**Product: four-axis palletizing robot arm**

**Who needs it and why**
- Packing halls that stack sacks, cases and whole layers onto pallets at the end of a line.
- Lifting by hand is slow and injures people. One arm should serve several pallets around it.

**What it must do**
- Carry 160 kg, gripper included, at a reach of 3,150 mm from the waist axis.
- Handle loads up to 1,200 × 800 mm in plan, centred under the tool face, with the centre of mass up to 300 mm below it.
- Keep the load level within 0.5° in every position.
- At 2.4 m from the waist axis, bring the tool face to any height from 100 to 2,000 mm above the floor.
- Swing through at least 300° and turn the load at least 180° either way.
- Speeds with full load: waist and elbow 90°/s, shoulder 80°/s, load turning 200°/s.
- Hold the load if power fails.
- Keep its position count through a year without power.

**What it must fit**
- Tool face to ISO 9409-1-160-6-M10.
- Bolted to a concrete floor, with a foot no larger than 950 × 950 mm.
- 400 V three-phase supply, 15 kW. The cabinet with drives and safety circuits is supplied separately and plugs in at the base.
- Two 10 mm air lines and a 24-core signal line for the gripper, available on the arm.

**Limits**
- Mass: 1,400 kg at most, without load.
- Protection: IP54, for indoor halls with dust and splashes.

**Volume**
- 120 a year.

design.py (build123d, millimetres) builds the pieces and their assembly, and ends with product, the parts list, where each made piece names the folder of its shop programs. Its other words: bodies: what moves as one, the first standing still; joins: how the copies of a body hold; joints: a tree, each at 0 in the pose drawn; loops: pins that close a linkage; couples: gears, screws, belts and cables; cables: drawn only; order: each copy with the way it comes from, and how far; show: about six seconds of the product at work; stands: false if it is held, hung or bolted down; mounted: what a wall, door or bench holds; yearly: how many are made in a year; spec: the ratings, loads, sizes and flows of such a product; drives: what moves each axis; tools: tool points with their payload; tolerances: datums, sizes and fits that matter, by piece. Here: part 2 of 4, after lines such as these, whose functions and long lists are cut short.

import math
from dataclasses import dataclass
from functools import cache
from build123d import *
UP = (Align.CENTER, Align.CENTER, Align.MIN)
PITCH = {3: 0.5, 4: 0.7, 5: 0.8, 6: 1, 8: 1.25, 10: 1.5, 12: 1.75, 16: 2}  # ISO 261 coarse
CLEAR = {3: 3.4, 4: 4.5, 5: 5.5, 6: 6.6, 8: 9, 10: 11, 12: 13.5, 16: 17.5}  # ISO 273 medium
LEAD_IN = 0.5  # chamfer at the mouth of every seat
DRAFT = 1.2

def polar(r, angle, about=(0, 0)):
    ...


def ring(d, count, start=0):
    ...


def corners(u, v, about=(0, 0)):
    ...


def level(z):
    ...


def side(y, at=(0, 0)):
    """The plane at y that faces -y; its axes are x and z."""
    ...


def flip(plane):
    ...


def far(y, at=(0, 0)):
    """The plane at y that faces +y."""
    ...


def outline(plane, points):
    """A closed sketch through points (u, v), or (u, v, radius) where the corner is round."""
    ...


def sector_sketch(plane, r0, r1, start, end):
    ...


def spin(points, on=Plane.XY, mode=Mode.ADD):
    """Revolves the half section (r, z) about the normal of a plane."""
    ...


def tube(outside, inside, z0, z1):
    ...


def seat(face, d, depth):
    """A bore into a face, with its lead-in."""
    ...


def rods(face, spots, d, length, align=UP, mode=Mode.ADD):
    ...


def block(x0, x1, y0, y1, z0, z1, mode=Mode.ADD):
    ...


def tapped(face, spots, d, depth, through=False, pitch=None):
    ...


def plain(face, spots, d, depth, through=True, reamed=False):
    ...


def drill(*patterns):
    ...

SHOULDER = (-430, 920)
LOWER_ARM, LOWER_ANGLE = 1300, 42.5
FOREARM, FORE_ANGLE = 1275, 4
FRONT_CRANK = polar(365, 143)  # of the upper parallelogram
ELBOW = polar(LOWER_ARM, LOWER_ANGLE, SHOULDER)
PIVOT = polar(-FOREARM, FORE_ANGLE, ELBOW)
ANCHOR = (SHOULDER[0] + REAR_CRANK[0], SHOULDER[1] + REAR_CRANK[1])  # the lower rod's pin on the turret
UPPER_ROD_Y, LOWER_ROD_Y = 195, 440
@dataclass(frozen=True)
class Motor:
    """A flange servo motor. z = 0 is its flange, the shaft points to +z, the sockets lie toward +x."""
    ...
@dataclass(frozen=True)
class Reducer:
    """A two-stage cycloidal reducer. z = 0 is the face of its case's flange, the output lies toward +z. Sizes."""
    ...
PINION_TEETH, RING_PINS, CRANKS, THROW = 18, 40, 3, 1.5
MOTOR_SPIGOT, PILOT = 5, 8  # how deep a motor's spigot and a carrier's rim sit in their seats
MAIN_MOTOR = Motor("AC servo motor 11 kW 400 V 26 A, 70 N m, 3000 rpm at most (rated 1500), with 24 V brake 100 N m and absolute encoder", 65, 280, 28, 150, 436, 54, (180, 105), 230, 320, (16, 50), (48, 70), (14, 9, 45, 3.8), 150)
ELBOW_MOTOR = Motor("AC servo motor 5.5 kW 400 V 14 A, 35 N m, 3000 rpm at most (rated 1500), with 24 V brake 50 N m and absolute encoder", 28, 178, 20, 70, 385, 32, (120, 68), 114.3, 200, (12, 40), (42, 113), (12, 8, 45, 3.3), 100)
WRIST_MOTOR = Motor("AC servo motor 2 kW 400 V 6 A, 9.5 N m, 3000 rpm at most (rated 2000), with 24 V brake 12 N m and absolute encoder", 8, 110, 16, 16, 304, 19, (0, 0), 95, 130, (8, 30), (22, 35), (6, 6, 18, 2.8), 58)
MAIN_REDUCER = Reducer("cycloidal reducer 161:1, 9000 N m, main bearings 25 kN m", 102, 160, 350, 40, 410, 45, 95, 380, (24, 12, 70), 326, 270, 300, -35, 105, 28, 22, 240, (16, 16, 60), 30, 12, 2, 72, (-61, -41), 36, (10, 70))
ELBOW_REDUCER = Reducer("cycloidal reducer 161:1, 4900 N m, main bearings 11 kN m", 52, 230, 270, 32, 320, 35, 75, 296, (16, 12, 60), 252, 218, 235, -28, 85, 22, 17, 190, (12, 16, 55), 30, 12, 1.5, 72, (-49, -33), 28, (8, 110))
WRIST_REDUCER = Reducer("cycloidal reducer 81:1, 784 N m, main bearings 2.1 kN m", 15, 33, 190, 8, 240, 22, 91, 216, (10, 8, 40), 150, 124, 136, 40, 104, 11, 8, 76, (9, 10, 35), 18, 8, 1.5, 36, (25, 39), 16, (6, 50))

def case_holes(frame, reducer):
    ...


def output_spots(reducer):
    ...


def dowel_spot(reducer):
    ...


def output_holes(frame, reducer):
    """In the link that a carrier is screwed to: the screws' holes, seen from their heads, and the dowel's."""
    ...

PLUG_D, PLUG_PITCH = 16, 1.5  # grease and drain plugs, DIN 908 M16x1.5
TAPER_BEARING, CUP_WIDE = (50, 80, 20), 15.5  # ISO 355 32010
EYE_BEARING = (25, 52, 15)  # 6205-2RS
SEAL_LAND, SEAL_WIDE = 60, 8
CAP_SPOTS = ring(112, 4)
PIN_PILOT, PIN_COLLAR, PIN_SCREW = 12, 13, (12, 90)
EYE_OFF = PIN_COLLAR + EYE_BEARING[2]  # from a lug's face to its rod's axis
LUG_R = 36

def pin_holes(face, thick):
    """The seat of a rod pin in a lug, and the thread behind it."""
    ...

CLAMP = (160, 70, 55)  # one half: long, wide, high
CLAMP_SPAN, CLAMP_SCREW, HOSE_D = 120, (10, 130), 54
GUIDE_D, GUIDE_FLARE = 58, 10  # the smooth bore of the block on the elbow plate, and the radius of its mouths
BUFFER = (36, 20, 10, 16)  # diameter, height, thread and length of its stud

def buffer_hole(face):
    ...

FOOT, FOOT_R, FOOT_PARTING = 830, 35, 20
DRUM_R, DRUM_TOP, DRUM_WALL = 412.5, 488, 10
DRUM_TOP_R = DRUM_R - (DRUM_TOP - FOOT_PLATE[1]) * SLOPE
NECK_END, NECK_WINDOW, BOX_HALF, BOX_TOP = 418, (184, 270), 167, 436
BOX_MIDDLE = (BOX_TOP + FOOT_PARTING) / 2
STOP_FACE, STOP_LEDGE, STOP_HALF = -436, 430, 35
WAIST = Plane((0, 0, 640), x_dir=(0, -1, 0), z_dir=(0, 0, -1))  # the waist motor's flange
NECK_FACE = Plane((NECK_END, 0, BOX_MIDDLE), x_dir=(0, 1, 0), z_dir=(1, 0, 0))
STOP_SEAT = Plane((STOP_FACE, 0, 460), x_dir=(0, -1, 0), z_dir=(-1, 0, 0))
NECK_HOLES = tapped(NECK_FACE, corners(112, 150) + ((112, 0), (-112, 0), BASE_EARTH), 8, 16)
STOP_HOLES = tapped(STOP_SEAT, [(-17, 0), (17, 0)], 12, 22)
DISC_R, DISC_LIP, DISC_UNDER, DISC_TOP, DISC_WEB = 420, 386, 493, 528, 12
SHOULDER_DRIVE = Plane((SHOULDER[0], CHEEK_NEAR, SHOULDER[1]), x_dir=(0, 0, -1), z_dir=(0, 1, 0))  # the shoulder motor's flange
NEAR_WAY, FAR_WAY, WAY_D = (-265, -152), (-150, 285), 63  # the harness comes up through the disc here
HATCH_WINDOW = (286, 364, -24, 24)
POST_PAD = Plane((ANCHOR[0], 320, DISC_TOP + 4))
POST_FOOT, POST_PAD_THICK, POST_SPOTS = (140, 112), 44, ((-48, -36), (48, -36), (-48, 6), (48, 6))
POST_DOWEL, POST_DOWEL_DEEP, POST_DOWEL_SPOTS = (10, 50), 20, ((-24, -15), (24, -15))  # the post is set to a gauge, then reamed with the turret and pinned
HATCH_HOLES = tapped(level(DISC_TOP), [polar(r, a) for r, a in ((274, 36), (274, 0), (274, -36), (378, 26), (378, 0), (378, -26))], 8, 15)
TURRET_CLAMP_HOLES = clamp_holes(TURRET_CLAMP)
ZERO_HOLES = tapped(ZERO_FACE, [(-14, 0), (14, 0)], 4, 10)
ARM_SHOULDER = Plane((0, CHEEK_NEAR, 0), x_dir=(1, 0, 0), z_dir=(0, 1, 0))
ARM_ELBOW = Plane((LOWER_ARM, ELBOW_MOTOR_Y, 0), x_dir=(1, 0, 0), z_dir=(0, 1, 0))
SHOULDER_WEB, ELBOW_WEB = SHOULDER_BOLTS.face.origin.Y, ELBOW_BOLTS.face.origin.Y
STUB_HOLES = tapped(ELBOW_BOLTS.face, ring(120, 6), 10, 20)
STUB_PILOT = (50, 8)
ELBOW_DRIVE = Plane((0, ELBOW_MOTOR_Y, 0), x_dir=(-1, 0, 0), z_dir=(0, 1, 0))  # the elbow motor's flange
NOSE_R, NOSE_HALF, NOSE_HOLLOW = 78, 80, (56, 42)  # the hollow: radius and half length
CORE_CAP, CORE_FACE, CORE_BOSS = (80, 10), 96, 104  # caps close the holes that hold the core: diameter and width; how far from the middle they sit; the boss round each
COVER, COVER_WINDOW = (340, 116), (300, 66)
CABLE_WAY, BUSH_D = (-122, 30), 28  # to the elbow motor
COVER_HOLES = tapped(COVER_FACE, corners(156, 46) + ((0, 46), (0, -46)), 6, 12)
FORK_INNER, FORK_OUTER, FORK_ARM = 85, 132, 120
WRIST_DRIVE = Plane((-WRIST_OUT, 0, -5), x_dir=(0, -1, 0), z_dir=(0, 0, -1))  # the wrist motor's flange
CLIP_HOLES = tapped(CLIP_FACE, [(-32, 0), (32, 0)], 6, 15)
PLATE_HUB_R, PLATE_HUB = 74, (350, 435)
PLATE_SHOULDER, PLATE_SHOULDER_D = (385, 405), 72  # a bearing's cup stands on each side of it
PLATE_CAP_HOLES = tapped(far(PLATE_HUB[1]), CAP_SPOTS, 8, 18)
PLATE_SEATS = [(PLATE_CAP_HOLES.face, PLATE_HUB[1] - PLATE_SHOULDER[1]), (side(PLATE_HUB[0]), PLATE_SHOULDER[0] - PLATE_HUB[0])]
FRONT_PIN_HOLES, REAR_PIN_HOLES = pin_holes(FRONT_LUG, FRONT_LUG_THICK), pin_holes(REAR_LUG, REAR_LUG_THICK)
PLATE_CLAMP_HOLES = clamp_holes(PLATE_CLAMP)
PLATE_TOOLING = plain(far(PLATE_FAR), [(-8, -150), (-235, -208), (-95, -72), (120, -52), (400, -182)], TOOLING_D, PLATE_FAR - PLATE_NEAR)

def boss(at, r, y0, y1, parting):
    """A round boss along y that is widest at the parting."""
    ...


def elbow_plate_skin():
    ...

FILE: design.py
def make_elbow_plate():
    with BuildPart() as plate:
        add(elbow_plate_skin())
        for face, depth in PLATE_SEATS:
            seat(face, TAPER_BEARING[1], depth)
        rods(far(PLATE_HUB[0]), [(0, 0)], PLATE_SHOULDER_D, PLATE_HUB[1] - PLATE_HUB[0], mode=Mode.SUBTRACT)
        drill(PLATE_CAP_HOLES, *FRONT_PIN_HOLES, *REAR_PIN_HOLES, PLATE_CLAMP_HOLES, PLATE_TOOLING)
    return plate.part


POST_NEAR, POST_PARTING, POST_FAR, POST_SOLE, POST_HEEL = 350, 371, 392, 30, 342
POST_LUG = far(LOWER_ROD_Y - EYE_OFF, ANCHOR)
POST_BOLTS = plain(POST_PAD.offset(POST_SOLE), POST_SPOTS, CLEAR[16], POST_SOLE)
SOLE_DOWELS = plain(POST_BOLTS.face, POST_DOWEL_SPOTS, POST_DOWEL[0], POST_SOLE, reamed=True)
POST_PIN_HOLES = pin_holes(POST_LUG, POST_LUG.origin.Y - POST_NEAR)


@cache
def post_skin():
    x, foot, half = ANCHOR[0], POST_PAD.origin.Z, POST_FOOT[0] / 2
    with BuildPart() as post:
        with BuildSketch(side(POST_PARTING, (x, 0))):
            add(outline(Plane.XY, [(-half, foot - 4), (half, foot - 4), (half, foot + 50, 100), (LUG_R - 6, ANCHOR[1]), (6 - LUG_R, ANCHOR[1]), (-half, foot + 50, 100)]))
            add(outline(Plane.XY, [(-24, 660, 16), (24, 660, 16), (10, 880, 9), (-10, 880, 9)]), mode=Mode.SUBTRACT)
        extrude(amount=POST_PARTING - POST_NEAR, both=True, taper=3)
        boss(ANCHOR, LUG_R, POST_NEAR, POST_LUG.origin.Y, POST_PARTING)
        reach = POST_PARTING - POST_PAD.origin.Y + POST_FOOT[1] / 2
        extrude(outline(side(POST_PARTING, (x, foot)), [(1 - half, -4), (half - 1, -4), (half - 1, POST_SOLE + 4), (1 - half, POST_SOLE + 4)]), amount=reach, taper=DRAFT)
    return post.part


def make_rod_post():
    with BuildPart() as post:
        add(post_skin())
        split(bisect_by=POST_PAD)
        block(0, 2 * ANCHOR[0], 0, POST_HEEL, POST_BOLTS.face.origin.Z, ANCHOR[1], Mode.SUBTRACT)
        drill(POST_BOLTS, SOLE_DOWELS, *POST_PIN_HOLES)
    return post.part


# ================================================================ turned pieces: half sections (r, z), from the inside of the lower end outward and round


def turned(section, *patterns):
    with BuildPart() as piece:
        spin(section)
        drill(*patterns)
    return piece.part


def eased(d, z, way):
    """The two points of a lead-in at the end of a shaft (way 1: its upper end, -1: its lower end)."""
    return [(d / 2, z - way * 1), (d / 2 - 1, z)][::way]


# tool flange: ISO 9409-1-160-6-M10; z = 0 is the reducer's output, the tool face lies toward +z
FLANGE_D, FLANGE_RIM, FLANGE_FACE_D, FLANGE_THICK, FLANGE_PILOT, FLANGE_BORE = 232, 15, 200, 38, 3, 100
FLANGE_SECTION = [(WRIST_REDUCER.carrier_d / 2 + LEAD_IN, -FLANGE_PILOT), (FLANGE_D / 2 - 2, -FLANGE_PILOT), (FLANGE_D / 2, 2 - FLANGE_PILOT), (FLANGE_D / 2, FLANGE_RIM - 2), (FLANGE_D / 2 - 2, FLANGE_RIM),
                  (FLANGE_FACE_D / 2, FLANGE_RIM), (FLANGE_FACE_D / 2, FLANGE_THICK - 2), (FLANGE_FACE_D / 2 - 2, FLANGE_THICK), (FLANGE_BORE / 2 + 1, FLANGE_THICK), (FLANGE_BORE / 2, FLANGE_THICK - 1),
                  (FLANGE_BORE / 2, WRIST_REDUCER.web), (20, WRIST_REDUCER.web), (20, 0), (WRIST_REDUCER.carrier_d / 2, 0), (WRIST_REDUCER.carrier_d / 2, LEAD_IN - FLANGE_PILOT)]
FLANGE_BOLTS, FLANGE_DOWEL = output_holes(level(-WRIST_REDUCER.gap - WRIST_REDUCER.face), WRIST_REDUCER)
TOOL_HOLES = tapped(level(FLANGE_THICK), ring(160, 6, 30), 10, 20)
TOOL_DOWEL = plain(level(FLANGE_THICK), [(80, 0)], 10, 12, through=False, reamed=True)


def make_tool_flange():
    return turned(FLANGE_SECTION, FLANGE_BOLTS, FLANGE_DOWEL, TOOL_HOLES, TOOL_DOWEL)


# wrist pivot: the shaft is chilled and pressed through the forearm's nose, and runs in a bearing in each arm of the fork
SHAFT_HALF, SHAFT_TIGHT = 119, 0.08
CAP_SPIGOT, SHIM = 11, 1  # the shims are picked from 0.4 to 1.6 to set the bearings' preload
BEARING_FROM = FORK_OUTER - CAP_SPIGOT - SHIM - TAPER_BEARING[2]
JOURNAL_R, TIGHT_R = TAPER_BEARING[0] / 2, (TAPER_BEARING[0] + SHAFT_TIGHT) / 2
WRIST_SHAFT_SECTION = [(0, -SHAFT_HALF), *eased(2 * JOURNAL_R, -SHAFT_HALF, -1), (JOURNAL_R, 1 - NOSE_HALF), (TIGHT_R, 2 - NOSE_HALF), (TIGHT_R, NOSE_HALF - 2), (JOURNAL_R, NOSE_HALF - 1), *eased(2 * JOURNAL_R, SHAFT_HALF, 1), (0, SHAFT_HALF)]
SLEEVE_LONG = BEARING_FROM - NOSE_HALF
SLEEVE_SECTION = [(JOURNAL_R + 0.55, 0), *eased(SEAL_LAND, 0, -1), *eased(SEAL_LAND, SLEEVE_LONG, 1), (JOURNAL_R + 0.55, SLEEVE_LONG), (JOURNAL_R + 0.05, SLEEVE_LONG - 0.5), (JOURNAL_R + 0.05, 0.5)]
CAP_D, CAP_THICK, CAP_FIT = 144, 9, TAPER_BEARING[1] - 0.06


def cap_section(thick, spigot, hollow):
    """z = 0 bears on the hub, and the spigot below it enters the bearing's seat."""
    return [(36, -spigot), *eased(CAP_FIT, -spigot, -1), (CAP_FIT / 2, 0), (CAP_D / 2, 0), (CAP_D / 2, thick - 2), (CAP_D / 2 - 2, thick), (0, thick), (0, hollow - spigot), (36, hollow - spigot)]


PIVOT_CAP_SECTION, PIVOT_CAP_HOLES = cap_section(CAP_THICK, CAP_SPIGOT, 6), plain(level(CAP_THICK), CAP_SPOTS, CLEAR[8], CAP_THICK)


def make_wrist_shaft():
    return turned(WRIST_SHAFT_SECTION)


def make_seal_sleeve():
    return turned(SLEEVE_SECTION)


def make_pivot_cap():
    return turned(PIVOT_CAP_SECTION, PIVOT_CAP_HOLES)


# elbow plate's pivot: a stub on the lower arm's web, two bearings back to back, set by a lock nut
STUB_FLANGE = (150, 18)
CONE_FACES = PLATE_SHOULDER[0] - TAPER_BEARING[2], PLATE_SHOULDER[1] + TAPER_BEARING[2]
STUB_LAND, STUB_THREAD = CONE_FACES[0] - ELBOW_WEB, CONE_FACES[1] - ELBOW_WEB - 3
STUB_END, STUB_THREAD_D = STUB_THREAD + 17, 45  # M45x1.5, for lock nut KM9
STUB_SECTION = [(0, -STUB_PILOT[1]), *eased(STUB_PILOT[0] - 0.04, -STUB_PILOT[1], -1), (STUB_PILOT[0] / 2 - 0.02, 0), (STUB_FLANGE[0] / 2, 0), *eased(STUB_FLANGE[0], STUB_FLANGE[1], 1), (44, STUB_FLANGE[1]), (38, STUB_FLANGE[1] + 6),
                (38, STUB_LAND - 28), (SEAL_LAND / 2, STUB_LAND - 18), *eased(SEAL_LAND, STUB_LAND, 1), (JOURNAL_R, STUB_LAND), *eased(2 * JOURNAL_R, STUB_THREAD - 2, 1), (STUB_THREAD_D / 2, STUB_THREAD - 2), *eased(STUB_THREAD_D, STUB_END, 1), (0, STUB_END)]
STUB_BOLTS = plain(level(STUB_FLANGE[1]), STUB_HOLES.spots, CLEAR[10], STUB_FLANGE[1])
HUB_CAP_THICK, HUB_CAP_SPIGOT = 14, 10
HUB_CAP_SECTION, HUB_CAP_HOLES = cap_section(HUB_CAP_THICK, HUB_CAP_SPIGOT, 18), plain(level(HUB_CAP_THICK), CAP_SPOTS, CLEAR[8], HUB_CAP_THICK)


def make_elbow_stub():
    return turned(STUB_SECTION, STUB_BOLTS)


def make_hub_cap():
    return turned(HUB_CAP_SECTION, HUB_CAP_HOLES)


# levelling rods: a tube, an eye screwed into each end and locked by a nut, a hollow pin in each eye
# the two eyes differ in pitch, so that one turn of the tube sets the rod's length by 0.5
COLLAR_D, PIN_END, WASHER_THICK = 33, PIN_COLLAR + 2 * EYE_BEARING[2] - 0.3, 5
PIN_FLANGE = (56, 6)  # it spreads the pin's moment over the aluminium lug
PIN_SECTION = [(CLEAR[12] / 2, -PIN_PILOT), *eased(EYE_BEARING[0] - 0.03, -PIN_PILOT, -1), (EYE_BEARING[0] / 2 - 0.015, 0), (PIN_FLANGE[0] / 2, 0), *eased(*PIN_FLANGE, 1),
               (COLLAR_D / 2, PIN_FLANGE[1]), (COLLAR_D / 2, PIN_COLLAR), (EYE_BEARING[0] / 2, PIN_COLLAR), *eased(EYE_BEARING[0], PIN_END, 1), (CLEAR[12] / 2, PIN_END)]
WASHER_SECTION = [(CLEAR[12] / 2, 0), (COLLAR_D / 2, 0), *eased(COLLAR_D, WASHER_THICK, 1), (CLEAR[12] / 2, WASHER_THICK)]
EYE_R, EYE_HALF, EYE_NECK, EYE_THREAD, EYE_PITCHES = 38, 20, (34, 66), (24, 128), (2, 1.5)  # M24x2 and M24x1.5
EYE_SHOULDER_D, CIRCLIP = 46, (55, 2.15)  # groove for DIN 472 52x2
ROD_D, ROD_WALL, ROD_FROM, NUT_THICK = 40, 10, 92, 12


def make_rod_pin():
    return turned(PIN_SECTION)


def make_pin_washer():
    return turned(WASHER_SECTION)


def make_rod_eye():
    """z is the bearings' axis, the shank points to +x."""
    wide = EYE_BEARING[2]
    with BuildPart() as eye:
        Sphere(EYE_R, rotation=(0, 90, 0))
        spin([(0, 0), (EYE_NECK[0] / 2, 0), *eased(*EYE_NECK, 1), (EYE_THREAD[0] / 2, EYE_NECK[1]), *eased(*EYE_THREAD, 1), (0, EYE_THREAD[1])], Plane.YZ)
        block(-EYE_R, EYE_THREAD[1], -EYE_R, EYE_R, -EYE_HALF, EYE_HALF, Mode.INTERSECT)
        seat(level(EYE_HALF), EYE_BEARING[1], EYE_HALF + wide)
        Cylinder(EYE_SHOULDER_D / 2, 2 * EYE_HALF, mode=Mode.SUBTRACT)
        rods(level(wide), [(0, 0)], *CIRCLIP, mode=Mode.SUBTRACT)
    return eye.part


def make_fine_rod_eye():
    return make_rod_eye()


def rod_holes(centres):
    ends = (flip(Plane.YZ.offset(ROD_FROM)), Plane.YZ.offset(centres - ROD_FROM))
    return [tapped(end, [(0, 0)], EYE_THREAD[0], 46, pitch=pitch) for end, pitch in zip(ends, EYE_PITCHES)]


def rod_tube(centres):
    with BuildPart() as rod:
        spin(tube(ROD_D, ROD_D - 2 * ROD_WALL, ROD_FROM, centres - ROD_FROM), Plane.YZ)
        drill(*rod_holes(centres))
    return rod.part


def make_upper_rod():
    return rod_tube(FOREARM)


def make_lower_rod():
    return rod_tube(LOWER_ARM)


# ================================================================ input gears: keyed on the motor's shaft, in the motor's frame

BACKLASH = 0.15


def gear_sketch(plane, module, teeth, turn=0):
    """Involute teeth of 20 degrees; one tooth lies at the angle turn."""
    pitch, alpha = module * teeth / 2, math.radians(20)
    base, root, tip = pitch * math.cos(alpha), pitch - 1.25 * module, pitch + module

    def half(r):
        roll = math.acos(min(base / r, 1))
        return math.degrees((math.pi * module / 2 - BACKLASH) / (2 * pitch) + math.tan(alpha) - alpha - math.tan(roll) + roll)

    low = max(base, root + 0.4 * module)
    flank = [(root, half(low) + math.degrees(0.3 * module / root)), *[(r, half(r)) for r in (low, (low + pitch) / 2, pitch, (pitch + tip) / 2, tip)]]
    with BuildSketch(plane) as sketch:
        with BuildLine():
            for k in range(teeth):
                at, step = turn + 360 * k / teeth, 360 / teeth
                for way in (-1, 1):
                    Spline([polar(r, at + way * a) for r, a in flank])
                Line(polar(tip, at - flank[-1][1]), polar(tip, at + flank[-1][1]))
                Line(polar(root, at + flank[0][1]), polar(root, at + step - flank[0][1]))
        make_face()
    return sketch.sketch


@dataclass(frozen=True)
class InputGear:
    motor: Motor
    reducer: Reducer
    hub_d: float
    hub_from: float

    @property
    def teeth(self):
        return self.reducer.gap + self.reducer.spur[0] - 2, self.reducer.gap + self.reducer.spur[1] + 3

    @property
    def shoulder(self):
        return self.motor.shaft[1] + 5

    @property
    def keyway(self):
        return self.motor.key[0] + 0.02  # DIN 6885, JS9 at its widest

    @property
    def relief(self):
        """The chip room at the end of the keyway: diameter, from, to."""
        (d, end), depth = self.motor.shaft, self.motor.key[3]
        return d + 2 * depth + 2, end - 4, end

    @property
    def section(self):
        module, (d, end), (start, top) = self.reducer.module, self.motor.shaft, self.teeth
        tip, neck, hole = module * (PINION_TEETH / 2 + 1), module * (PINION_TEETH / 2 - 1.25) - 0.5, CLEAR[self.reducer.end_screw[0]] / 2
        wide, bore = self.relief[0] / 2, d / 2 + 0.01
        return [(bore + LEAD_IN, self.hub_from), *eased(self.hub_d, self.hub_from, -1), *eased(self.hub_d, self.shoulder, 1), (neck + 1, self.shoulder), (neck, self.shoulder + 1), (neck, start - 3), (tip, start), (tip, top), (hole, top),
                (hole, end), (wide, end), (wide, self.relief[1]), (bore, self.relief[1]), (bore, self.hub_from + LEAD_IN)]


MAIN_GEAR, ELBOW_GEAR, WRIST_GEAR = InputGear(MAIN_MOTOR, MAIN_REDUCER, 70, 12), InputGear(ELBOW_MOTOR, ELBOW_REDUCER, 60, 55), InputGear(WRIST_MOTOR, WRIST_REDUCER, 40, 8)


def input_gear(gear):
    d, wide, depth, (start, top) = gear.motor.shaft[0], gear.keyway, gear.motor.key[3], gear.teeth
    with BuildPart() as part:
        spin(gear.section)
        with BuildSketch(level(start - 3)):
            Circle(gear.hub_d)
            add(gear_sketch(Plane.XY, gear.reducer.module, PINION_TEETH), mode=Mode.SUBTRACT)
        extrude(amount=top - start + 3, mode=Mode.SUBTRACT)
        block(0, d / 2 + depth, -wide / 2, wide / 2, gear.hub_from, gear.relief[1], Mode.SUBTRACT)
    return part.part


def make_main_input_gear():
    return input_gear(MAIN_GEAR)


def make_elbow_input_gear():
    return input_gear(ELBOW_GEAR)


def make_wrist_input_gear():
    return input_gear(WRIST_GEAR)


INPUT_GEARS = {"Main": make_main_input_gear, "Elbow": make_elbow_input_gear, "Wrist": make_wrist_input_gear}


# ================================================================ the waist's stop block: z = 0 bears on the base's lug, y points up

STOP_BLOCK = (60, STOP_LEDGE - STOP_SEAT.origin.Z, 86, 46)  # width, bottom, top, thickness
STOP_BOLTS = plain(level(STOP_BLOCK[3]), STOP_HOLES.spots, CLEAR[12], STOP_BLOCK[3])
STOP_SINKS = plain(level(STOP_BLOCK[3]), STOP_HOLES.spots, 20, 14, through=False)
STOP_BUFFER_HOLES = [buffer_hole(Plane((way * STOP_BLOCK[0] / 2, 57, 24), x_dir=(0, 1, 0), z_dir=(way, 0, 0))) for way in (1, -1)]


def make_stop_block():
    wide, bottom, top, thick = STOP_BLOCK
    with BuildPart() as stop:
        block(-wide / 2, wide / 2, bottom, top, 0, thick)
        drill(STOP_BOLTS, STOP_SINKS, *STOP_BUFFER_HOLES)
    return stop.part


# ================================================================ flat pieces, cut by laser; each lies on z = 0

SHEET, COVER_THICK, THIN = 3, 6, 1.5
FOAM, GASKET = 3, 2  # a gasket as cut, and squeezed down to the spacer rings that lie in its holes
SPACER_D = {4: 8, 6: 10, 8: 14}  # of those rings, by their screw
CLINCH_HOLE = {3: 5.4, 4: 5.4, 6: 8.7}  # for closed standoffs and nuts, so that no thread leads into the box
STANDOFF = 16
LID, PANEL, RATING_PLATE, ZERO_PLATE = (196, 280), (308, 392), (126, 236), (42, 30)
SOCKETS, SOCKET_WINDOW, SOCKET_SPOTS = ((-88, -56), (-4, -56)), (40, 140), (18, 84)  # power and encoder sockets
DOOR_AT, DOOR, DOOR_WINDOW, DOOR_SPOTS = (82, -70), (76, 116), (54, 78), (26, 48)  # the cell's door
BOARD_AT, BOARD, BOARD_SPOTS, BOARD_LIFT, BOARD_CORNER, BOARD_THICK = (70, 55), (80, 56), (35, 23), STANDOFF - SHEET, 3, 1.6
CELL_PLUG, ENCODERS_PLUG = (22, 18), (-8, -18)  # on the board
PANEL_TUBES, PANEL_USER, EARTH_AT = ((-90, 145), (-55, 145), (70, -148)), (0, 145), (-45, -145)  # two for air, one for the waist's grease
COVER_GLAND, COVER_AIR, COVER_USER = (112, 0), ((-128, -15), (-128, 15)), (-76, 0)
FITTING_D, USER_D = 16, 24  # threads of the tube fittings and of the user's socket


def flat(shape, thick, *cuts):
    """shape: a sketch; cuts: (diameter or (wide, high), spots)."""
    with BuildPart() as piece:
        with BuildSketch():
            add(shape)
            for size, spots in cuts:
                with Locations(*spots):
                    if isinstance(size, tuple):
                        RectangleRounded(*size, 6, mode=Mode.SUBTRACT)
                    else:
                        Circle(size / 2, mode=Mode.SUBTRACT)
        extrude(amount=thick)
    return piece.part


def card(size, r=10):
    return outline(Plane.XY, [(*corner, r) for corner in corners(size[0] / 2, size[1] / 2)])


def gasket(shape, d, spots, window):
    """Its holes are cut small, so that they hold the spacer rings."""
    return flat(shape, FOAM, (SPACER_D[d] - 0.4, spots), (window, [(0, 0)]))


def sector(r0, r1, angle):
    with BuildSketch() as sketch:
        Circle(r1)
        Circle(r0, mode=Mode.SUBTRACT)
        Polygon(*[polar(r, way * a) for r, a, way in ((r0 - 30, angle[0] + 3, -1), (r1 + 20, angle[1], -1), (2 * r1, 0, 1), (r1 + 20, angle[1], 1), (r0 - 30, angle[0] + 3, 1))], align=None, mode=Mode.INTERSECT)
        fillet(sketch.vertices(), 8)
    return sketch.sketch


# connector box: two bent halves, welded round a frame at each end
BOX_FROM, BOX_END, BOX_BEND, FRAME = NECK_END + GASKET, 672, 6, 6
BOX_INSIDE = (2 * (BOX_HALF - SHEET), BOX_TOP - FOOT_PARTING - 2 * SHEET)
LID_WINDOW, PANEL_WINDOW = (140, 215), (250, 330)
LID_FACE, PANEL_FACE, RATING_FACE = Plane((558, 0, BOX_TOP)), NECK_FACE.offset(BOX_END - NECK_END), side(-BOX_HALF, (592, 283))
LID_HOLES = plain(LID_FACE, corners(86, 128) + corners(86, 40), CLINCH_HOLE[6], SHEET)
PANEL_HOLES = plain(PANEL_FACE, corners(139, 181) + ((139, 0), (-139, 0), (0, 181), (0, -181)), CLINCH_HOLE[6], FRAME)
RATING_HOLES = plain(RATING_FACE, corners(53, 108), CLINCH_HOLE[4], SHEET)
FRAME_HOLES = plain(level(FRAME), PANEL_HOLES.spots, CLINCH_HOLE[6], FRAME)
HARNESS_Z, TRUNK_Y = 190, (-40, 30)  # where the near and the far trunk pass the front frame
ENTRY, ENTRY_AT = (140, 70), (-7, HARNESS_Z - BOX_MIDDLE)


def box_half_holes(way):
    lid = plain(LID_FACE, [spot for spot in LID_HOLES.spots if way * spot[1] > 0], LID_HOLES.d, SHEET)
    return [lid, RATING_HOLES] if way < 0 else [lid]


def box_half(way):
    with BuildPart() as half:
        with BuildSketch(NECK_FACE.offset(GASKET)):
            RectangleRounded(*[size + 2 * SHEET for size in BOX_INSIDE], BOX_BEND + SHEET)
            RectangleRounded(*BOX_INSIDE, BOX_BEND, mode=Mode.SUBTRACT)
        extrude(amount=BOX_END - BOX_FROM)
        split(bisect_by=Plane.XZ, keep=Keep.TOP if way < 0 else Keep.BOTTOM)
        extrude(LID_FACE * card(LID_WINDOW, 6), amount=-SHEET, mode=Mode.SUBTRACT)
        drill(*box_half_holes(way))
    return half.part


def make_near_box_half():
    return box_half(-1)


def make_far_box_half():
    return box_half(1)


def make_front_box_frame():
    return flat(card(BOX_INSIDE, BOX_BEND), FRAME, (CLEAR[8], NECK_HOLES.spots), (ENTRY, [ENTRY_AT]))


def frame_blank():
    return flat(card(BOX_INSIDE, BOX_BEND), FRAME, (PANEL_WINDOW, [(0, 0)]))


def make_rear_box_frame():
    with BuildPart() as frame:
        add(frame_blank())
        drill(FRAME_HOLES)
    return frame.part


def make_box_gasket():
    return gasket(card(BOX_INSIDE, BOX_BEND), 8, NECK_HOLES.spots, NECK_WINDOW)


HATCH = (263, 394, (43, 28))
SOCKET_HOLES = plain(level(SHEET), [spot for at in SOCKETS for spot in corners(*SOCKET_SPOTS, at)], CLINCH_HOLE[4], SHEET)
DOOR_HOLES = plain(level(SHEET), corners(*DOOR_SPOTS, DOOR_AT), CLINCH_HOLE[4], SHEET)
BOARD_HOLES = plain(level(SHEET), corners(*BOARD_SPOTS, BOARD_AT), CLINCH_HOLE[3], SHEET)
EARTH_HOLE = plain(level(SHEET), [EARTH_AT], 6, SHEET)
HOLDER_HOLES = plain(level(SHEET), [(0, 30), (0, -30)], CLINCH_HOLE[3], SHEET)
GLAND_D = 50  # M50x1.5


def make_box_lid():
    return flat(card(LID), SHEET, (CLEAR[6], LID_HOLES.spots))


def make_lid_gasket():
    return gasket(card(LID), 6, LID_HOLES.spots, LID_WINDOW)


def panel_blank():
    return flat(card(PANEL), SHEET, (CLEAR[6], PANEL_HOLES.spots), (SOCKET_WINDOW, SOCKETS), (DOOR_WINDOW, [DOOR_AT]), (FITTING_D + 0.4, PANEL_TUBES), (USER_D + 0.4, [PANEL_USER]))


def make_connector_panel():
    with BuildPart() as panel:
        add(panel_blank())
        drill(SOCKET_HOLES, DOOR_HOLES, BOARD_HOLES, EARTH_HOLE)
    return panel.part


def make_panel_gasket():
    return gasket(card(PANEL), 6, PANEL_HOLES.spots, PANEL_WINDOW)


def door_blank():
    return flat(card(DOOR, 6), SHEET, (CLEAR[4], corners(*DOOR_SPOTS)))


def make_battery_door():
    with BuildPart() as door:
        add(door_blank())
        drill(HOLDER_HOLES)
    return door.part


def make_door_gasket():
    return gasket(card(DOOR, 6), 4, corners(*DOOR_SPOTS), DOOR_WINDOW)


def make_rating_plate():
    return flat(card(RATING_PLATE, 5), THIN, (CLEAR[4], RATING_HOLES.spots))


TICK = (0.4, 14, 0.3)  # the zero mark's engraved line: wide, long, deep


def zero_blank():
    return flat(card(ZERO_PLATE, 3), THIN, (CLEAR[4], ZERO_HOLES.spots))


def make_zero_mark():
    with BuildPart() as mark:
        add(zero_blank())
        block(-TICK[0] / 2, TICK[0] / 2, -ZERO_PLATE[1] / 2, TICK[1] - ZERO_PLATE[1] / 2, THIN - TICK[2], THIN, Mode.SUBTRACT)
    return mark.part


def make_turret_hatch():
    return flat(sector(*HATCH), SHEET, (CLEAR[8], HATCH_HOLES.spots))


def make_hatch_gasket():
    with BuildSketch() as shape:
        add(sector(*HATCH))
        add(sector_sketch(Plane.XY, *HATCH_WINDOW), mode=Mode.SUBTRACT)
    return flat(shape.sketch, FOAM, (SPACER_D[8] - 0.4, HATCH_HOLES.spots))


def make_cover_gasket():
    return gasket(card(COVER, 14), 6, COVER_HOLES.spots, COVER_WINDOW)


def make_forearm_cover():
    return flat(card(COVER, 14), COVER_THICK, (CLEAR[6], COVER_HOLES.spots), (GLAND_D + 0.4, [COVER_GLAND]), (FITTING_D + 0.4, COVER_AIR), (USER_D + 0.4, [COVER_USER]))


def make_clamp_plate():
    """It spreads the screws' force over a hose clamp's plastic."""
    return flat(card(CLAMP[:2], 6), SHEET, (CLEAR[CLAMP_SCREW[0]], TURRET_CLAMP_HOLES.spots))


def make_backup_board():
    """Feeds the four encoders from the cell while the controller is off"""
    return flat(card(BOARD, BOARD_CORNER), BOARD_THICK, (3.2, corners(*BOARD_SPOTS)))


# ================================================================ standard parts

HEADS = {3: (5.5, 2.5), 4: (7, 3), 5: (8.5, 4), 6: (10, 5), 8: (13, 6), 10: (16, 8), 12: (18, 10), 16: (24, 14)}  # ISO 4762: head, key
BUTTONS = {4: (7.6, 2.2, 2.5), 6: (10.5, 3.3, 4), 8: (14, 4.4, 5)}  # ISO 7380: head, height, key


def hexagon(z, across, high, mode=Mode.ADD):
    with BuildSketch(level(z)) as sketch:
        RegularPolygon(across / 2, 6, major_radius=False)
    extrude(sketch.sketch, amount=high, mode=mode)


@cache
def cap_screw(d, length):
    head, key = HEADS[d]
    with BuildPart() as screw:
        spin([(0, -length), (d / 2 - 0.5, -length), (d / 2, 0.5 - length), (d / 2, 0), (head / 2, 0), (head / 2, 0.9 * d), (head / 2 - 0.1 * d, d), (0, d)])
        hexagon(0.45 * d, key, d, Mode.SUBTRACT)
    return screw.part


@cache
def button_screw(d, length):
    head, high, key = BUTTONS[d]
    with BuildPart() as screw:
        spin([(0, -length), (d / 2 - 0.5, -length), (d / 2, 0.5 - length), (d / 2, 0), (head / 2, 0), (head / 2, 0.15 * high), (0.45 * head, 0.45 * high), (0.33 * head, 0.8 * high), (0.22 * head, high), (0, high)])
        hexagon(0.4 * high, key, high, Mode.SUBTRACT)
    return screw.part


@cache
def nut(d, across, high):
    with BuildPart() as part:
        hexagon(0, across, high)
        spin([(d / 2, 0), (across / 2, 0), (0.6 * across, 0.2 * high), (0.6 * across, 0.8 * high), (across / 2, high), (d / 2, high)], mode=Mode.INTERSECT)
    return part.part


PIN_SHANK = 6


@cache
def diamond_pin(d):
    """DIN 6321 C: the head bears along y only, so that it clocks a piece which a spigot centres."""
    with BuildPart() as pin:
        shank, head = PIN_SHANK / 2, d / 2 - 0.01
        spin([(0, -PIN_SHANK), (shank - 0.5, -PIN_SHANK), (shank, 1 - PIN_SHANK), (shank, 0), (head, 0), (head, d - 2), (head - 1, d), (0, d)])
        extrude(outline(Plane.XY, [(0.38 * d, 0), (0, 0.75 * d), (-0.38 * d, 0), (0, -0.75 * d)]), amount=d, both=True, mode=Mode.INTERSECT)
    return pin.part


def make_dowel():
    d, long = POST_DOWEL
    return turned([(0, 0), *eased(d, 0, -1), *eased(d, long, 1), (0, long)])


@cache
def plain_ring(outside, inside, z0, z1):
    return turned(tube(outside, inside, z0, z1))


@cache
def o_ring(bore, cord):
    with BuildPart() as part:
        Torus((bore + cord) / 2, cord / 2)
    return part.part


def spacer_ring(d):
    return plain_ring(SPACER_D[d], CLEAR[d], 0, GASKET)


CLINCH_NUTS, CLINCH_SHANK = {4: (7.9, 7.5, 11.2), 6: (11.1, 9, 14.3)}, 1.4  # across, depth of thread, length


def clinch_nut(d):
    """Self-clinching, with a closed end. z = 0 bears on the sheet, and the shank below it is pressed in."""
    across, depth, length = CLINCH_NUTS[d]
    shank, barrel, end, floor = CLINCH_HOLE[d] / 2, d / 2 + 0.8, length - CLINCH_SHANK, depth - CLINCH_SHANK
    return turned([(d / 2, -CLINCH_SHANK), (shank, -CLINCH_SHANK), (shank, 0), (across / 2, 0), (across / 2, 2.5), (barrel, 2.5), (barrel, end), (0, end), (0, floor), (d / 2, floor)])


STANDOFF_FLOOR = STANDOFF - 6.5


def make_standoff():
    """Self-clinching and blind. z = 0 is flush with the sheet's outer face."""
    return turned([(0, 0), (CLINCH_HOLE[3] / 2, 0), (CLINCH_HOLE[3] / 2, STANDOFF), (1.5, STANDOFF), (1.5, STANDOFF_FLOOR), (0, STANDOFF_FLOOR)])


def make_earth_stud():
    return turned([(0, 0), (3, 0), (3, 15.4), (2.4, 16), (0, 16)])


def make_earth_nut():
    with BuildPart() as part:
        add(nut(6, 10, 5.2))
        spin(tube(9.4, 6, 5.2, 7))
    return part.part


def make_seal_retainer():
    return turned(tube(184, WRIST_REDUCER.carrier_d + 2, 0, 2), plain(level(2), RETAINER_SCREWS.spots, CLEAR[6], 2))


def make_grease_plug():
    with BuildPart() as plug:
        spin([(0, -12), (PLUG_D / 2 - 1, -12), (PLUG_D / 2, -11), (PLUG_D / 2, 0), (10.5, 0), (10.5, 3), (0, 3)])
        hexagon(-5, 8, 8, Mode.SUBTRACT)
    return plug.part


def make_core_cap():
    """z = 0 is its closed outer face."""
    d, wide = CORE_CAP
    return turned([(d / 2 - 4, -wide), (d / 2, -wide), (d / 2, 0), (0, 0), (0, -3), (d / 2 - 4, -3)])


def make_buffer():
    d, high, thread, stud = BUFFER
    return turned([(0, -stud), (thread / 2, -stud), (thread / 2, 0), (d / 2, 0), (d / 2 - 2, high, 4), (0, high)])


def make_bearing_cup():
    """The cone enters from z = 0; the cup's broad face is at the top."""
    _, outside, wide = TAPER_BEARING
    return turned([(36.1, wide - CUP_WIDE), (outside / 2, wide - CUP_WIDE), (outside / 2, wide), (33, wide)])


def make_bearing_cone():
    bore, _, wide = TAPER_BEARING
    return turned([(bore / 2, 0), (31, 0), (31, 2), (36.55, 2), (33.35, wide - 2), (29.5, wide - 2), (29.5, wide), (bore / 2, wide)])


def make_lock_nut():
    with BuildPart() as part:
        spin([(STUB_THREAD_D / 2, 0), (28, 0), (32.5, 2), (32.5, 10), (STUB_THREAD_D / 2, 10)])
        with PolarLocations(32.5, 4):
            Box(5, 6, 10, align=UP, mode=Mode.SUBTRACT)
    return part.part


def make_circlip():
    with BuildPart() as clip:
        spin(tube(CIRCLIP[0], 47.5, 0, 2))
        block(0, 30, -4, 4, 0, 2, Mode.SUBTRACT)
    return clip.part


# ================================================================ servo motors: housing, stator, rotor, two bearings, brake, encoder

POWER_PLUG, ENCODER_PLUG, MIDDLE_PLUG, SMALL_PLUG = (74, 58, 66), (60, 48, 46), (38, 28, 40), (26, 20, 44)  # diameter, thread, length
SOCKET_THREAD = 12


def socket_face(x, y, z, way=(1, 0, 0)):
    return Plane((x, y, z), x_dir=(0, 1, 0), z_dir=way)


# where the power and the encoder plug sit on each motor
MOTOR_SOCKETS = {MAIN_MOTOR: ((socket_face(158, 0, -315), POWER_PLUG), (socket_face(126, 0, -488), ENCODER_PLUG)),
                 ELBOW_MOTOR: ((socket_face(101, 0, -285), MIDDLE_PLUG), (socket_face(74, 0, -424), MIDDLE_PLUG)),
                 WRIST_MOTOR: ((socket_face(70, 22, -222, (0, 0, 1)), SMALL_PLUG), (socket_face(70, -6, -236, (0, 0, 1)), SMALL_PLUG))}

def motor_stack(motor):
    """Where front bearing, stator, rear bearing, brake and encoder begin and end along z."""
    length = motor.length + motor.cap[1]
    return [(-round(b * length), -round(a * length)) for a, b in ((0.01, 0.05), (0.1, 0.6), (0.65, 0.69), (0.7, 0.79), (0.86, 0.94))]


def motor_bores(motor):
    """Diameters of the seats of bearings, stator and brake, and encoder."""
    return round(motor.shaft[0] * 2), round(motor.frame * 0.82), round(motor.frame * 0.45)


def motor_seal(motor):
    """Bore and cord of the O-ring in the motor's flange."""
    return round(motor.spigot + 3), 2.5


def motor_housing(motor):
    half, back = motor.frame / 2, motor.length + motor.cap[1]
    front, _, rear, brake, encoder = motor_stack(motor)
    bearing_d, stator_d, encoder_d = motor_bores(motor)
    bore, cord = motor_seal(motor)
    with BuildPart() as housing:
        with BuildSketch(level(-motor.neck)):
            RectangleRounded(motor.frame, motor.frame, 4)
            with Locations(*corners(half, half)):
                RectangleRounded(2 * motor.notch, 2 * motor.notch, motor.notch * 0.45, mode=Mode.SUBTRACT)
        extrude(amount=motor.neck - motor.length)
        chamfer(housing.faces().sort_by(Axis.Z)[0].edges(), 2)
        with BuildSketch():
            RectangleRounded(motor.frame, motor.frame, motor.frame / 10)
        extrude(amount=-motor.flange)
        spin([(0, MOTOR_SPIGOT), *eased(motor.spigot - 0.04, MOTOR_SPIGOT, 1)[::-1], (motor.spigot / 2 - 0.02, -1), (half - 2, -1), (half - 2, -motor.neck), (0, -motor.neck)])
        block(0, half, motor.notch - half, half - motor.notch, -motor.neck - 1, -1)
        if motor.cap[0]:
            spin([(0, -back), (motor.cap[0] / 2 - 2, -back, 3), (motor.cap[0] / 2, -motor.length), (0, -motor.length)])
        for face, (d, thread, _) in MOTOR_SOCKETS[motor]:
            x, y, z = face.origin
            if face.z_dir.X:
                block(0, x, y - 0.7 * d, y + 0.7 * d, max(z - 0.85 * d, -back), z + 0.85 * d)
            else:
                block(half - 6, x + d / 2, y - d / 2, y + d / 2, z - 30, z)
            rods(face, [(0, 0)], thread, SOCKET_THREAD)
        spin([(0, MOTOR_SPIGOT), (motor.shaft[0] / 2 + 0.2, MOTOR_SPIGOT), (motor.shaft[0] / 2 + 0.2, front[1]), (bearing_d / 2, front[1]), (bearing_d / 2, front[0]), (stator_d / 2, front[0]), (stator_d / 2, rear[1]),
              (bearing_d / 2, rear[1]), (bearing_d / 2, rear[0]), (stator_d / 2, rear[0]), (stator_d / 2, brake[0]), (encoder_d / 2, brake[0]), (encoder_d / 2, encoder[0]), (0, encoder[0])], mode=Mode.SUBTRACT)
        spin(tube(bore + 2 * cord + 1.2, bore - 0.8, -0.8 * cord, 0), mode=Mode.SUBTRACT)
        drill(plain(flip(level(-motor.flange)), ring(motor.circle, 4, 45), CLEAR[motor.screw[0]], motor.flange))
    return housing.part


def end_thread(motor, reducer):
    return tapped(level(motor.shaft[1]), [(0, 0)], reducer.end_screw[0], 3 * reducer.end_screw[0] + 2)


def key_span(motor):
    return motor.shaft[1] - 6 - motor.key[2], motor.shaft[1] - 6


def motor_rotor(motor, reducer):
    (d, end), (wide, high, _, depth) = motor.shaft, motor.key
    _, stator, _, _, encoder = motor_stack(motor)
    with BuildPart() as rotor:
        spin([(0, encoder[0] + 2), (d / 2, encoder[0] + 2), (d / 2, stator[0]), (motor.rotor_d / 2, stator[0]), (motor.rotor_d / 2, stator[1]), (d / 2, stator[1]), *eased(d, end, 1), (0, end)])
        block(d / 2 + depth - high - 0.3, d, -wide / 2, wide / 2, *key_span(motor), Mode.SUBTRACT)
        drill(end_thread(motor, reducer))
    return rotor.part


def motor_key(motor):
    (d, _), (wide, high, _, depth) = motor.shaft, motor.key
    with BuildPart() as key:
        block(d / 2 + depth - high - 0.3, d / 2 + depth - 0.3, -wide / 2, wide / 2, *key_span(motor))
    return key.part


def motor_stator(motor):
    return plain_ring(motor_bores(motor)[1], motor.rotor_d + 2, *motor_stack(motor)[1])


def motor_bearing(motor):
    low, high = motor_stack(motor)[0]
    return plain_ring(motor_bores(motor)[0], motor.shaft[0] + 0.06, 0, high - low)


def motor_brake(motor):
    return plain_ring(motor_bores(motor)[1], motor.shaft[0] + 0.6, *motor_stack(motor)[3])


def motor_encoder(motor):
    return plain_ring(motor_bores(motor)[2], motor.shaft[0] + 0.6, *motor_stack(motor)[4])


def motor_plug(size):
    """A keyed round plug, screwed onto its socket."""
    d, thread, length = size
    return turned([(thread / 2, 0), (d / 2, 0), (d / 2, 0.45 * length), (0.44 * d, 0.5 * length), (0.44 * d, length - 2), (0.44 * d - 2, length), (0, length), (0, SOCKET_THREAD + 1), (thread / 2, SOCKET_THREAD + 1)])


# ================================================================ reducers: case, carrier, main bearings, cranks with their spur gears, cycloid discs, lip seal


def crank_spots(reducer):
    return ring(reducer.module * (PINION_TEETH + reducer.spur_teeth), CRANKS)


def post_spots(reducer):
    return ring(reducer.module * (PINION_TEETH + reducer.spur_teeth), CRANKS, 180 / CRANKS)


def reducer_stack(reducer):
    """Where the first bearing, the two discs and the second bearing begin."""
    first = reducer.start + 2
    return first, first + reducer.race + 1, first + reducer.race + reducer.disc + 2, first + reducer.race + 2 * reducer.disc + 3


def case_seal(reducer):
    return reducer.body_d + 1, 2.5


RETAINER_SCREWS = tapped(level(WRIST_REDUCER.end), ring(168, 16), 6, 14)


def reducer_case(reducer):
    bore, cord = case_seal(reducer)
    with BuildPart() as case:
        spin([(reducer.bore / 2, -reducer.spigot), *eased(reducer.body_d - 0.05, -reducer.spigot, -1), (reducer.body_d / 2 - 0.025, 0), (reducer.flange_d / 2, 0), *eased(reducer.flange_d, reducer.flange, 1),
              (reducer.body_d / 2, reducer.flange), *eased(reducer.body_d, reducer.end, 1), (reducer.bore / 2, reducer.end)])
        spin(tube(bore + 2 * cord + 1.2, bore - 0.8, 0, 0.8 * cord), mode=Mode.SUBTRACT)
        drill(plain(level(reducer.flange), case_holes(Plane.XY, reducer).spots, CLEAR[reducer.screws[1]], reducer.flange))
        if reducer is WRIST_REDUCER:
            drill(RETAINER_SCREWS)
    return case.part


def carrier_holes(reducer):
    _, d, length = reducer.out_screws
    return tapped(level(reducer.face), output_spots(reducer), d, length - reducer.web + PITCH[d])


CARRIER_SEAL = (204, 3)  # the O-ring round the main reducers' drain


def reducer_carrier(reducer):
    _, disc, _, second = reducer_stack(reducer)
    top = second + reducer.race
    with BuildPart() as carrier:
        spin(tube(reducer.journal, 0, reducer.start, disc - 1))
        spin([(0, second), (reducer.journal / 2, second), (reducer.journal / 2, top), (reducer.carrier_d / 2 - 0.025, top), *eased(reducer.carrier_d - 0.05, reducer.face, 1), (0, reducer.face)])
        rods(level(disc - 1), post_spots(reducer), 1.3 * reducer.crank_d, second - disc + 1)
        rods(level(reducer.start), crank_spots(reducer), reducer.crank_d + 0.06, second + reducer.race / 2 - reducer.start, mode=Mode.SUBTRACT)
        rods(level(reducer.start), [(0, 0)], reducer.module * (PINION_TEETH + 6), disc - reducer.start, mode=Mode.SUBTRACT)
        drill(carrier_holes(reducer), plain(level(reducer.face), dowel_spot(reducer), PIN_SHANK, PIN_SHANK + 1, through=False))
        if reducer is MAIN_REDUCER:
            rods(level(second), [(0, 0)], 20, reducer.face - second, mode=Mode.SUBTRACT)
            spin(tube(CARRIER_SEAL[0] + 2 * CARRIER_SEAL[1] + 1.4, CARRIER_SEAL[0] - 1, reducer.face - 0.8 * CARRIER_SEAL[1], reducer.face), mode=Mode.SUBTRACT)
    return carrier.part


def reducer_bearing(reducer):
    return plain_ring(reducer.bore, reducer.journal + 0.06, 0, reducer.race)


def reducer_seal(reducer):
    top = reducer_stack(reducer)[3] + reducer.race
    return plain_ring(reducer.bore, reducer.carrier_d - 0.05, max(top + 1, reducer.end - 10), reducer.end)


def reducer_crank(reducer):
    _, *discs, second = reducer_stack(reducer)
    with BuildPart() as crank:
        extrude(gear_sketch(level(reducer.spur[0]), reducer.module, reducer.spur_teeth, 180 / reducer.spur_teeth), amount=reducer.spur[1] - reducer.spur[0])
        rods(level(reducer.spur[1]), [(0, 0)], reducer.crank_d, second + reducer.race / 2 - 0.2 - reducer.spur[1])
        for z, way in zip(discs, (1, -1)):
            rods(level(z - 0.8 * (way > 0)), [(way * THROW, 0)], reducer.crank_d + 6, reducer.disc + 0.8)
    return crank.part


def reducer_disc(reducer):
    """Its lobes and the case's pins are left undrawn"""
    with BuildPart() as disc:
        spin(tube(reducer.bore - 2 * THROW - 0.6, 1.4 * reducer.crank_d + 2 * THROW, 0, reducer.disc))
        rods(Plane.XY, crank_spots(reducer), reducer.crank_d + 6.1, reducer.disc, mode=Mode.SUBTRACT)
        rods(Plane.XY, post_spots(reducer), 1.3 * reducer.crank_d + 2 * THROW + 1, reducer.disc, mode=Mode.SUBTRACT)
    return disc.part


# ================================================================ hose fittings, connectors and the cell


def make_clamp_half():
    """z = 0 is its back; the hose runs along y through the middle of its split. A rib in the bore grips the hose's corrugation; both are drawn smooth"""
    long, wide, high = CLAMP
    with BuildPart() as half:
        with BuildSketch():
            RectangleRounded(long, wide, 6)
        extrude(amount=high)
        rods(side(wide / 2, (0, high)), [(0, 0)], HOSE_D, wide, mode=Mode.SUBTRACT)
        drill(plain(level(high), TURRET_CLAMP_HOLES.spots, CLEAR[CLAMP_SCREW[0]], high))
    return half.part


def make_guide_half():
    """The hose slides through this block as the forearm swings, and draws on the loop behind it."""
    _, wide, high = CLAMP
    bore, rim = GUIDE_D / 2, GUIDE_D / 2 + GUIDE_FLARE + 1
    with BuildPart() as half:
        add(make_clamp_half())
        spin([(0, 0), (rim, 0), (bore, 0, GUIDE_FLARE), (bore, wide, GUIDE_FLARE), (rim, wide), (0, wide)], side(wide / 2, (0, high)), Mode.SUBTRACT)
    return half.part


def make_cable_clip():
    """The cables run along x through its ring."""
    with BuildPart() as clip:
        spin([(19, -22), (28, -22), (32, -14, 4), (32, 14, 4), (28, 22), (19, 22)], Plane((0, 0, 36), x_dir=(0, 1, 0), z_dir=(1, 0, 0)))
        block(-42, 42, -15, 15, 0, 12)
        drill(plain(level(12), CLIP_HOLES.spots, CLEAR[6], 12))
    return clip.part


ELBOW_SPIGOT = (64, 18)
GLAND_HIGH, ELBOW_RISE, ELBOW_BEND, ELBOW_BORE, ELBOW_REACH, ELBOW_FALL = 62, 132, 50, 42, 100, 15


def make_conduit_gland():
    with BuildPart() as gland:
        hexagon(0, 88, 26)
        hexagon(28, 84, GLAND_HIGH - 28)
        spin(tube(76, 0, 26, 28))
        spin(tube(GLAND_D, 0, -16, 0))
        spin(tube(ELBOW_BORE, 0, -16, GLAND_HIGH), mode=Mode.SUBTRACT)
        seat(level(GLAND_HIGH), ELBOW_SPIGOT[0], ELBOW_SPIGOT[1] + 1)
    return gland.part


def make_conduit_elbow():
    """It turns from the gland toward +y. It swivels in the gland and follows the hose; it is drawn without that joint"""
    with BuildPart() as elbow:
        with BuildLine(Plane.YZ) as path:
            FilletPolyline((0, GLAND_HIGH), (0, ELBOW_RISE), polar(ELBOW_REACH, -ELBOW_FALL, (0, ELBOW_RISE)), radius=ELBOW_BEND)
        with BuildSketch(level(GLAND_HIGH)):
            Circle(34)
            Circle(ELBOW_BORE / 2 + 7, mode=Mode.SUBTRACT)
        sweep(path=path.line)
        spin(tube(ELBOW_SPIGOT[0], ELBOW_BORE + 14, GLAND_HIGH - ELBOW_SPIGOT[1], GLAND_HIGH))
    return elbow.part


GROMMET = [(0, -DISC_WEB - 4), (WAY_D / 2 + 4, -DISC_WEB - 4), (WAY_D / 2 + 4, -DISC_WEB), (WAY_D / 2, -DISC_WEB), (WAY_D / 2, 0), (WAY_D / 2 + 6, 0), (WAY_D / 2 + 6, 6, 2), (0, 6)]
NEAR_CORES = [(18, (-11, 0)), (8, (0, 16)), (18, (11, 0)), (8, (0, -16))]  # diameter and place of the waist's and the shoulder's cables


FAR_CORES = list(zip((14, 8, 10, 8, 10, 10, 10), [(0, 0), *ring(25, 6)]))  # elbow, flange, the user's cable and two air tubes
DRAIN_TUBE, DRAIN_ENTRY = 10, (-4, ENTRY_AT[1] - 20)
ELBOW_CORES, WRIST_CORES = [(14, (4, 0)), (8, (-7.5, 0))], [(10, (5, 0)), (8, (-5, 0))]


def make_harness_grommet():
    """A slit insert in the box's front frame, which grips and seals each cable."""
    cores = [(d, [(y + u - ENTRY_AT[0], v)]) for y, trunk in zip(TRUNK_Y, (NEAR_CORES, FAR_CORES)) for d, (v, u) in trunk]
    cores.append((DRAIN_TUBE, [(DRAIN_ENTRY[0] - ENTRY_AT[0], DRAIN_ENTRY[1] - ENTRY_AT[1])]))
    with BuildPart() as grommet:
        extrude(card(ENTRY, 6), amount=FRAME)
        for face in (flip(Plane.XY), level(FRAME)):
            extrude(face * card([size + 8 for size in ENTRY]), amount=4)
        drill(*[plain(level(FRAME + 4), spots, d, FRAME + 8) for d, spots in cores])
    return grommet.part


def make_conduit_grommet():
    return turned(GROMMET, plain(level(6), [(0, 0)], HOSE_D, DISC_WEB + 10))


def make_cable_grommet():
    return turned(GROMMET, *[plain(level(6), [at], d, DISC_WEB + 10) for d, at in NEAR_CORES])


def cable_bush(cores):
    """A slit rubber plug, squeezed into its hole round a motor's two cables."""
    return turned(tube(BUSH_D + 1.6, 0, -12, 0), *[plain(Plane.XY, [at], d, 12) for d, at in cores])


def make_drum_seal():
    """A wiper, stretched onto the lip of the turret's disc; it presses on the drum's rim."""
    rim = DRUM_TOP_R - DRUM_WALL
    return turned([(DISC_LIP, DISC_UNDER), (DISC_LIP - 0.3, DRUM_TOP + 1), (rim - 1, DRUM_TOP + 1), (rim + 2, DRUM_TOP - 1.5), (rim + 7, DRUM_TOP - 1.5), (rim + 7, DRUM_TOP + 2), (rim + 2, DRUM_TOP + 3), (rim + 2, DISC_UNDER)])


FITTING_SEAL, USER_SEAL, FITTING_HIGH = (16, 1.5), (26, 2), 29


def make_tube_fitting():
    with BuildPart() as fitting:
        hexagon(0, 22, 10)
        spin(tube(20.2, 0, 0, 0.8 * FITTING_SEAL[1]), mode=Mode.SUBTRACT)
        spin([(0, -14), (FITTING_D / 2, -14), (FITTING_D / 2, FITTING_HIGH - 3), (9, FITTING_HIGH - 3), (9, FITTING_HIGH), (0, FITTING_HIGH)])
        spin(tube(DRAIN_TUBE, 0, -14, FITTING_HIGH), mode=Mode.SUBTRACT)
    return fitting.part


def make_blanking_plug():
    return turned([(0, -18), (DRAIN_TUBE / 2, -18), (DRAIN_TUBE / 2, 0), (7, 0), (7, 10, 2), (0, 10)])


def make_user_socket():
    groove = [(12.7, 0), (12.7, 0.8 * USER_SEAL[1]), (15.6, 0.8 * USER_SEAL[1]), (15.6, 0)]
    return turned([(0, -16), (USER_D / 2, -16), (USER_D / 2, 0), *groove, (21, 0), (21, 5), (18, 5), (18, 26, 2), (0, 26)])


SOCKET_GASKET, SOCKET_SQUEEZE = 1.5, 0.3


def make_panel_socket():
    """Bulkhead housing of a rectangular heavy-duty connector, with its insert."""
    with BuildPart() as socket:
        with BuildSketch():
            RectangleRounded(58, 188, 6)
        extrude(amount=5)
        with BuildSketch():
            RectangleRounded(56, 152, 8)
        extrude(amount=32)
        with BuildSketch():
            RectangleRounded(SOCKET_WINDOW[0] - 2, SOCKET_WINDOW[1] - 2, 6)
        extrude(amount=-22)
        drill(plain(level(5), corners(*SOCKET_SPOTS), CLEAR[4], 5))
    return socket.part


def make_socket_gasket():
    return flat(card((58, 188), 6), SOCKET_GASKET + SOCKET_SQUEEZE, (CLEAR[4], corners(*SOCKET_SPOTS)), (SOCKET_WINDOW, [(0, 0)]))


def make_plug_hood():
    with BuildPart() as hood:
        extrude(outline(Plane.YZ, [(-82, 32), (82, 32), (82, 95, 20), (56, 216, 6), (-56, 216, 6), (-82, 95, 20)]), amount=28, both=True)
        fillet(hood.edges().filter_by(lambda e: abs(abs(e.center().X) - 28) < 0.01 and e.center().Z > 33), 4)
    return hood.part


def make_plug_lever():
    """One of the two levers that draw a hood onto its socket. It is drawn shut and has no joint"""
    with BuildPart() as lever:
        extrude(outline(Plane.YZ, [(26, 12, 5), (66, 12, 5), (94, 40, 6), (90, 56, 4), (58, 46, 10), (30, 66, 6), (18, 56, 5)]), amount=31, both=True)
        block(-28, 28, 0, 84, 0, 70, Mode.SUBTRACT)
    return lever.part


CELL, CELL_AXIS = (26.2, 50), -17  # IEC size C


def make_cell_holder():
    """It hangs on two standoffs under the door; z = 0 is its back."""
    d, long = CELL
    with BuildPart() as holder:
        block(-16, 16, -35, 35, -3, 0)
        block(-16, 16, -26.5, 26.5, CELL_AXIS - 7, 0)
        rods(side(long / 2, (0, CELL_AXIS)), [(0, 0)], d + 0.3, long, mode=Mode.SUBTRACT)
        block(-12.4, 12.4, -long / 2, long / 2, CELL_AXIS - 7, CELL_AXIS, Mode.SUBTRACT)
        drill(plain(Plane.XY, HOLDER_HOLES.spots, CLEAR[3], 3))
    return holder.part


def make_cell():
    d, long = CELL
    return turned([(0, 0), (d / 2, 0), (d / 2, long - 1.5), (3.5, long - 1.5), (3.5, long), (0, long)])

# ================================================================ places of the links and of their fittings


def spot(at, y=0):
    return Pos(at[0], y, at[1])


LOWER_AT = spot(SHOULDER) * Rot(0, -LOWER_ANGLE, 0)
FORE_AT = spot(ELBOW) * Rot(0, -FORE_ANGLE, 0)
WRIST_AT, PLATE_AT = spot(PIVOT), spot(ELBOW)
UPPER_ROD_AT = PLATE_AT * spot(FRONT_CRANK, UPPER_ROD_Y) * Rot(0, 180 - FORE_ANGLE, 0)
LOWER_ROD_AT = spot(ANCHOR, LOWER_ROD_Y) * Rot(0, -LOWER_ANGLE, 0)


@dataclass(frozen=True, eq=False)
class Drive:
    joint: str
    size: str  # the first word of its pieces' names
    index: int  # among the drives of that size
    gear: InputGear
    case_at: Location  # the motor's flange, on the link that holds motor and case
    carrier_at: Location  # the same place, turned as the link that holds the carrier
    case_body: str
    carrier_body: str
    sense: int  # of the carrier in the case about z, as the joint's value rises

    def names(self, piece, count=1):
        return [f"{self.size} {piece}-{self.index * count + k + 1}" for k in range(count)]

    def name(self, piece):
        return self.names(piece)[0]

    def case(self, z=0):
        return self.case_at * Pos(0, 0, self.gear.reducer.gap + z)

    def carrier(self, z=0, at=(0, 0)):
        return self.carrier_at * Pos(*at, self.gear.reducer.gap + z)


J1 = Drive("waist", "Main", 0, MAIN_GEAR, WAIST.location, WAIST.location, "turret", "base", 1)
J2 = Drive("shoulder", "Main", 1, MAIN_GEAR, SHOULDER_DRIVE.location, LOWER_AT * ARM_SHOULDER.location, "turret", "lower arm", -1)
J3 = Drive("elbow", "Elbow", 0, ELBOW_GEAR, FORE_AT * ELBOW_DRIVE.location, LOWER_AT * ARM_ELBOW.location, "forearm", "lower arm", -1)
J4 = Drive("flange", "Wrist", 0, WRIST_GEAR, WRIST_AT * WRIST_DRIVE.location, WRIST_AT * WRIST_DRIVE.location, "wrist", "tool flange", 1)
DRIVES = (J1, J2, J3, J4)
TURN_OVER = Rot(180, 0, 0)
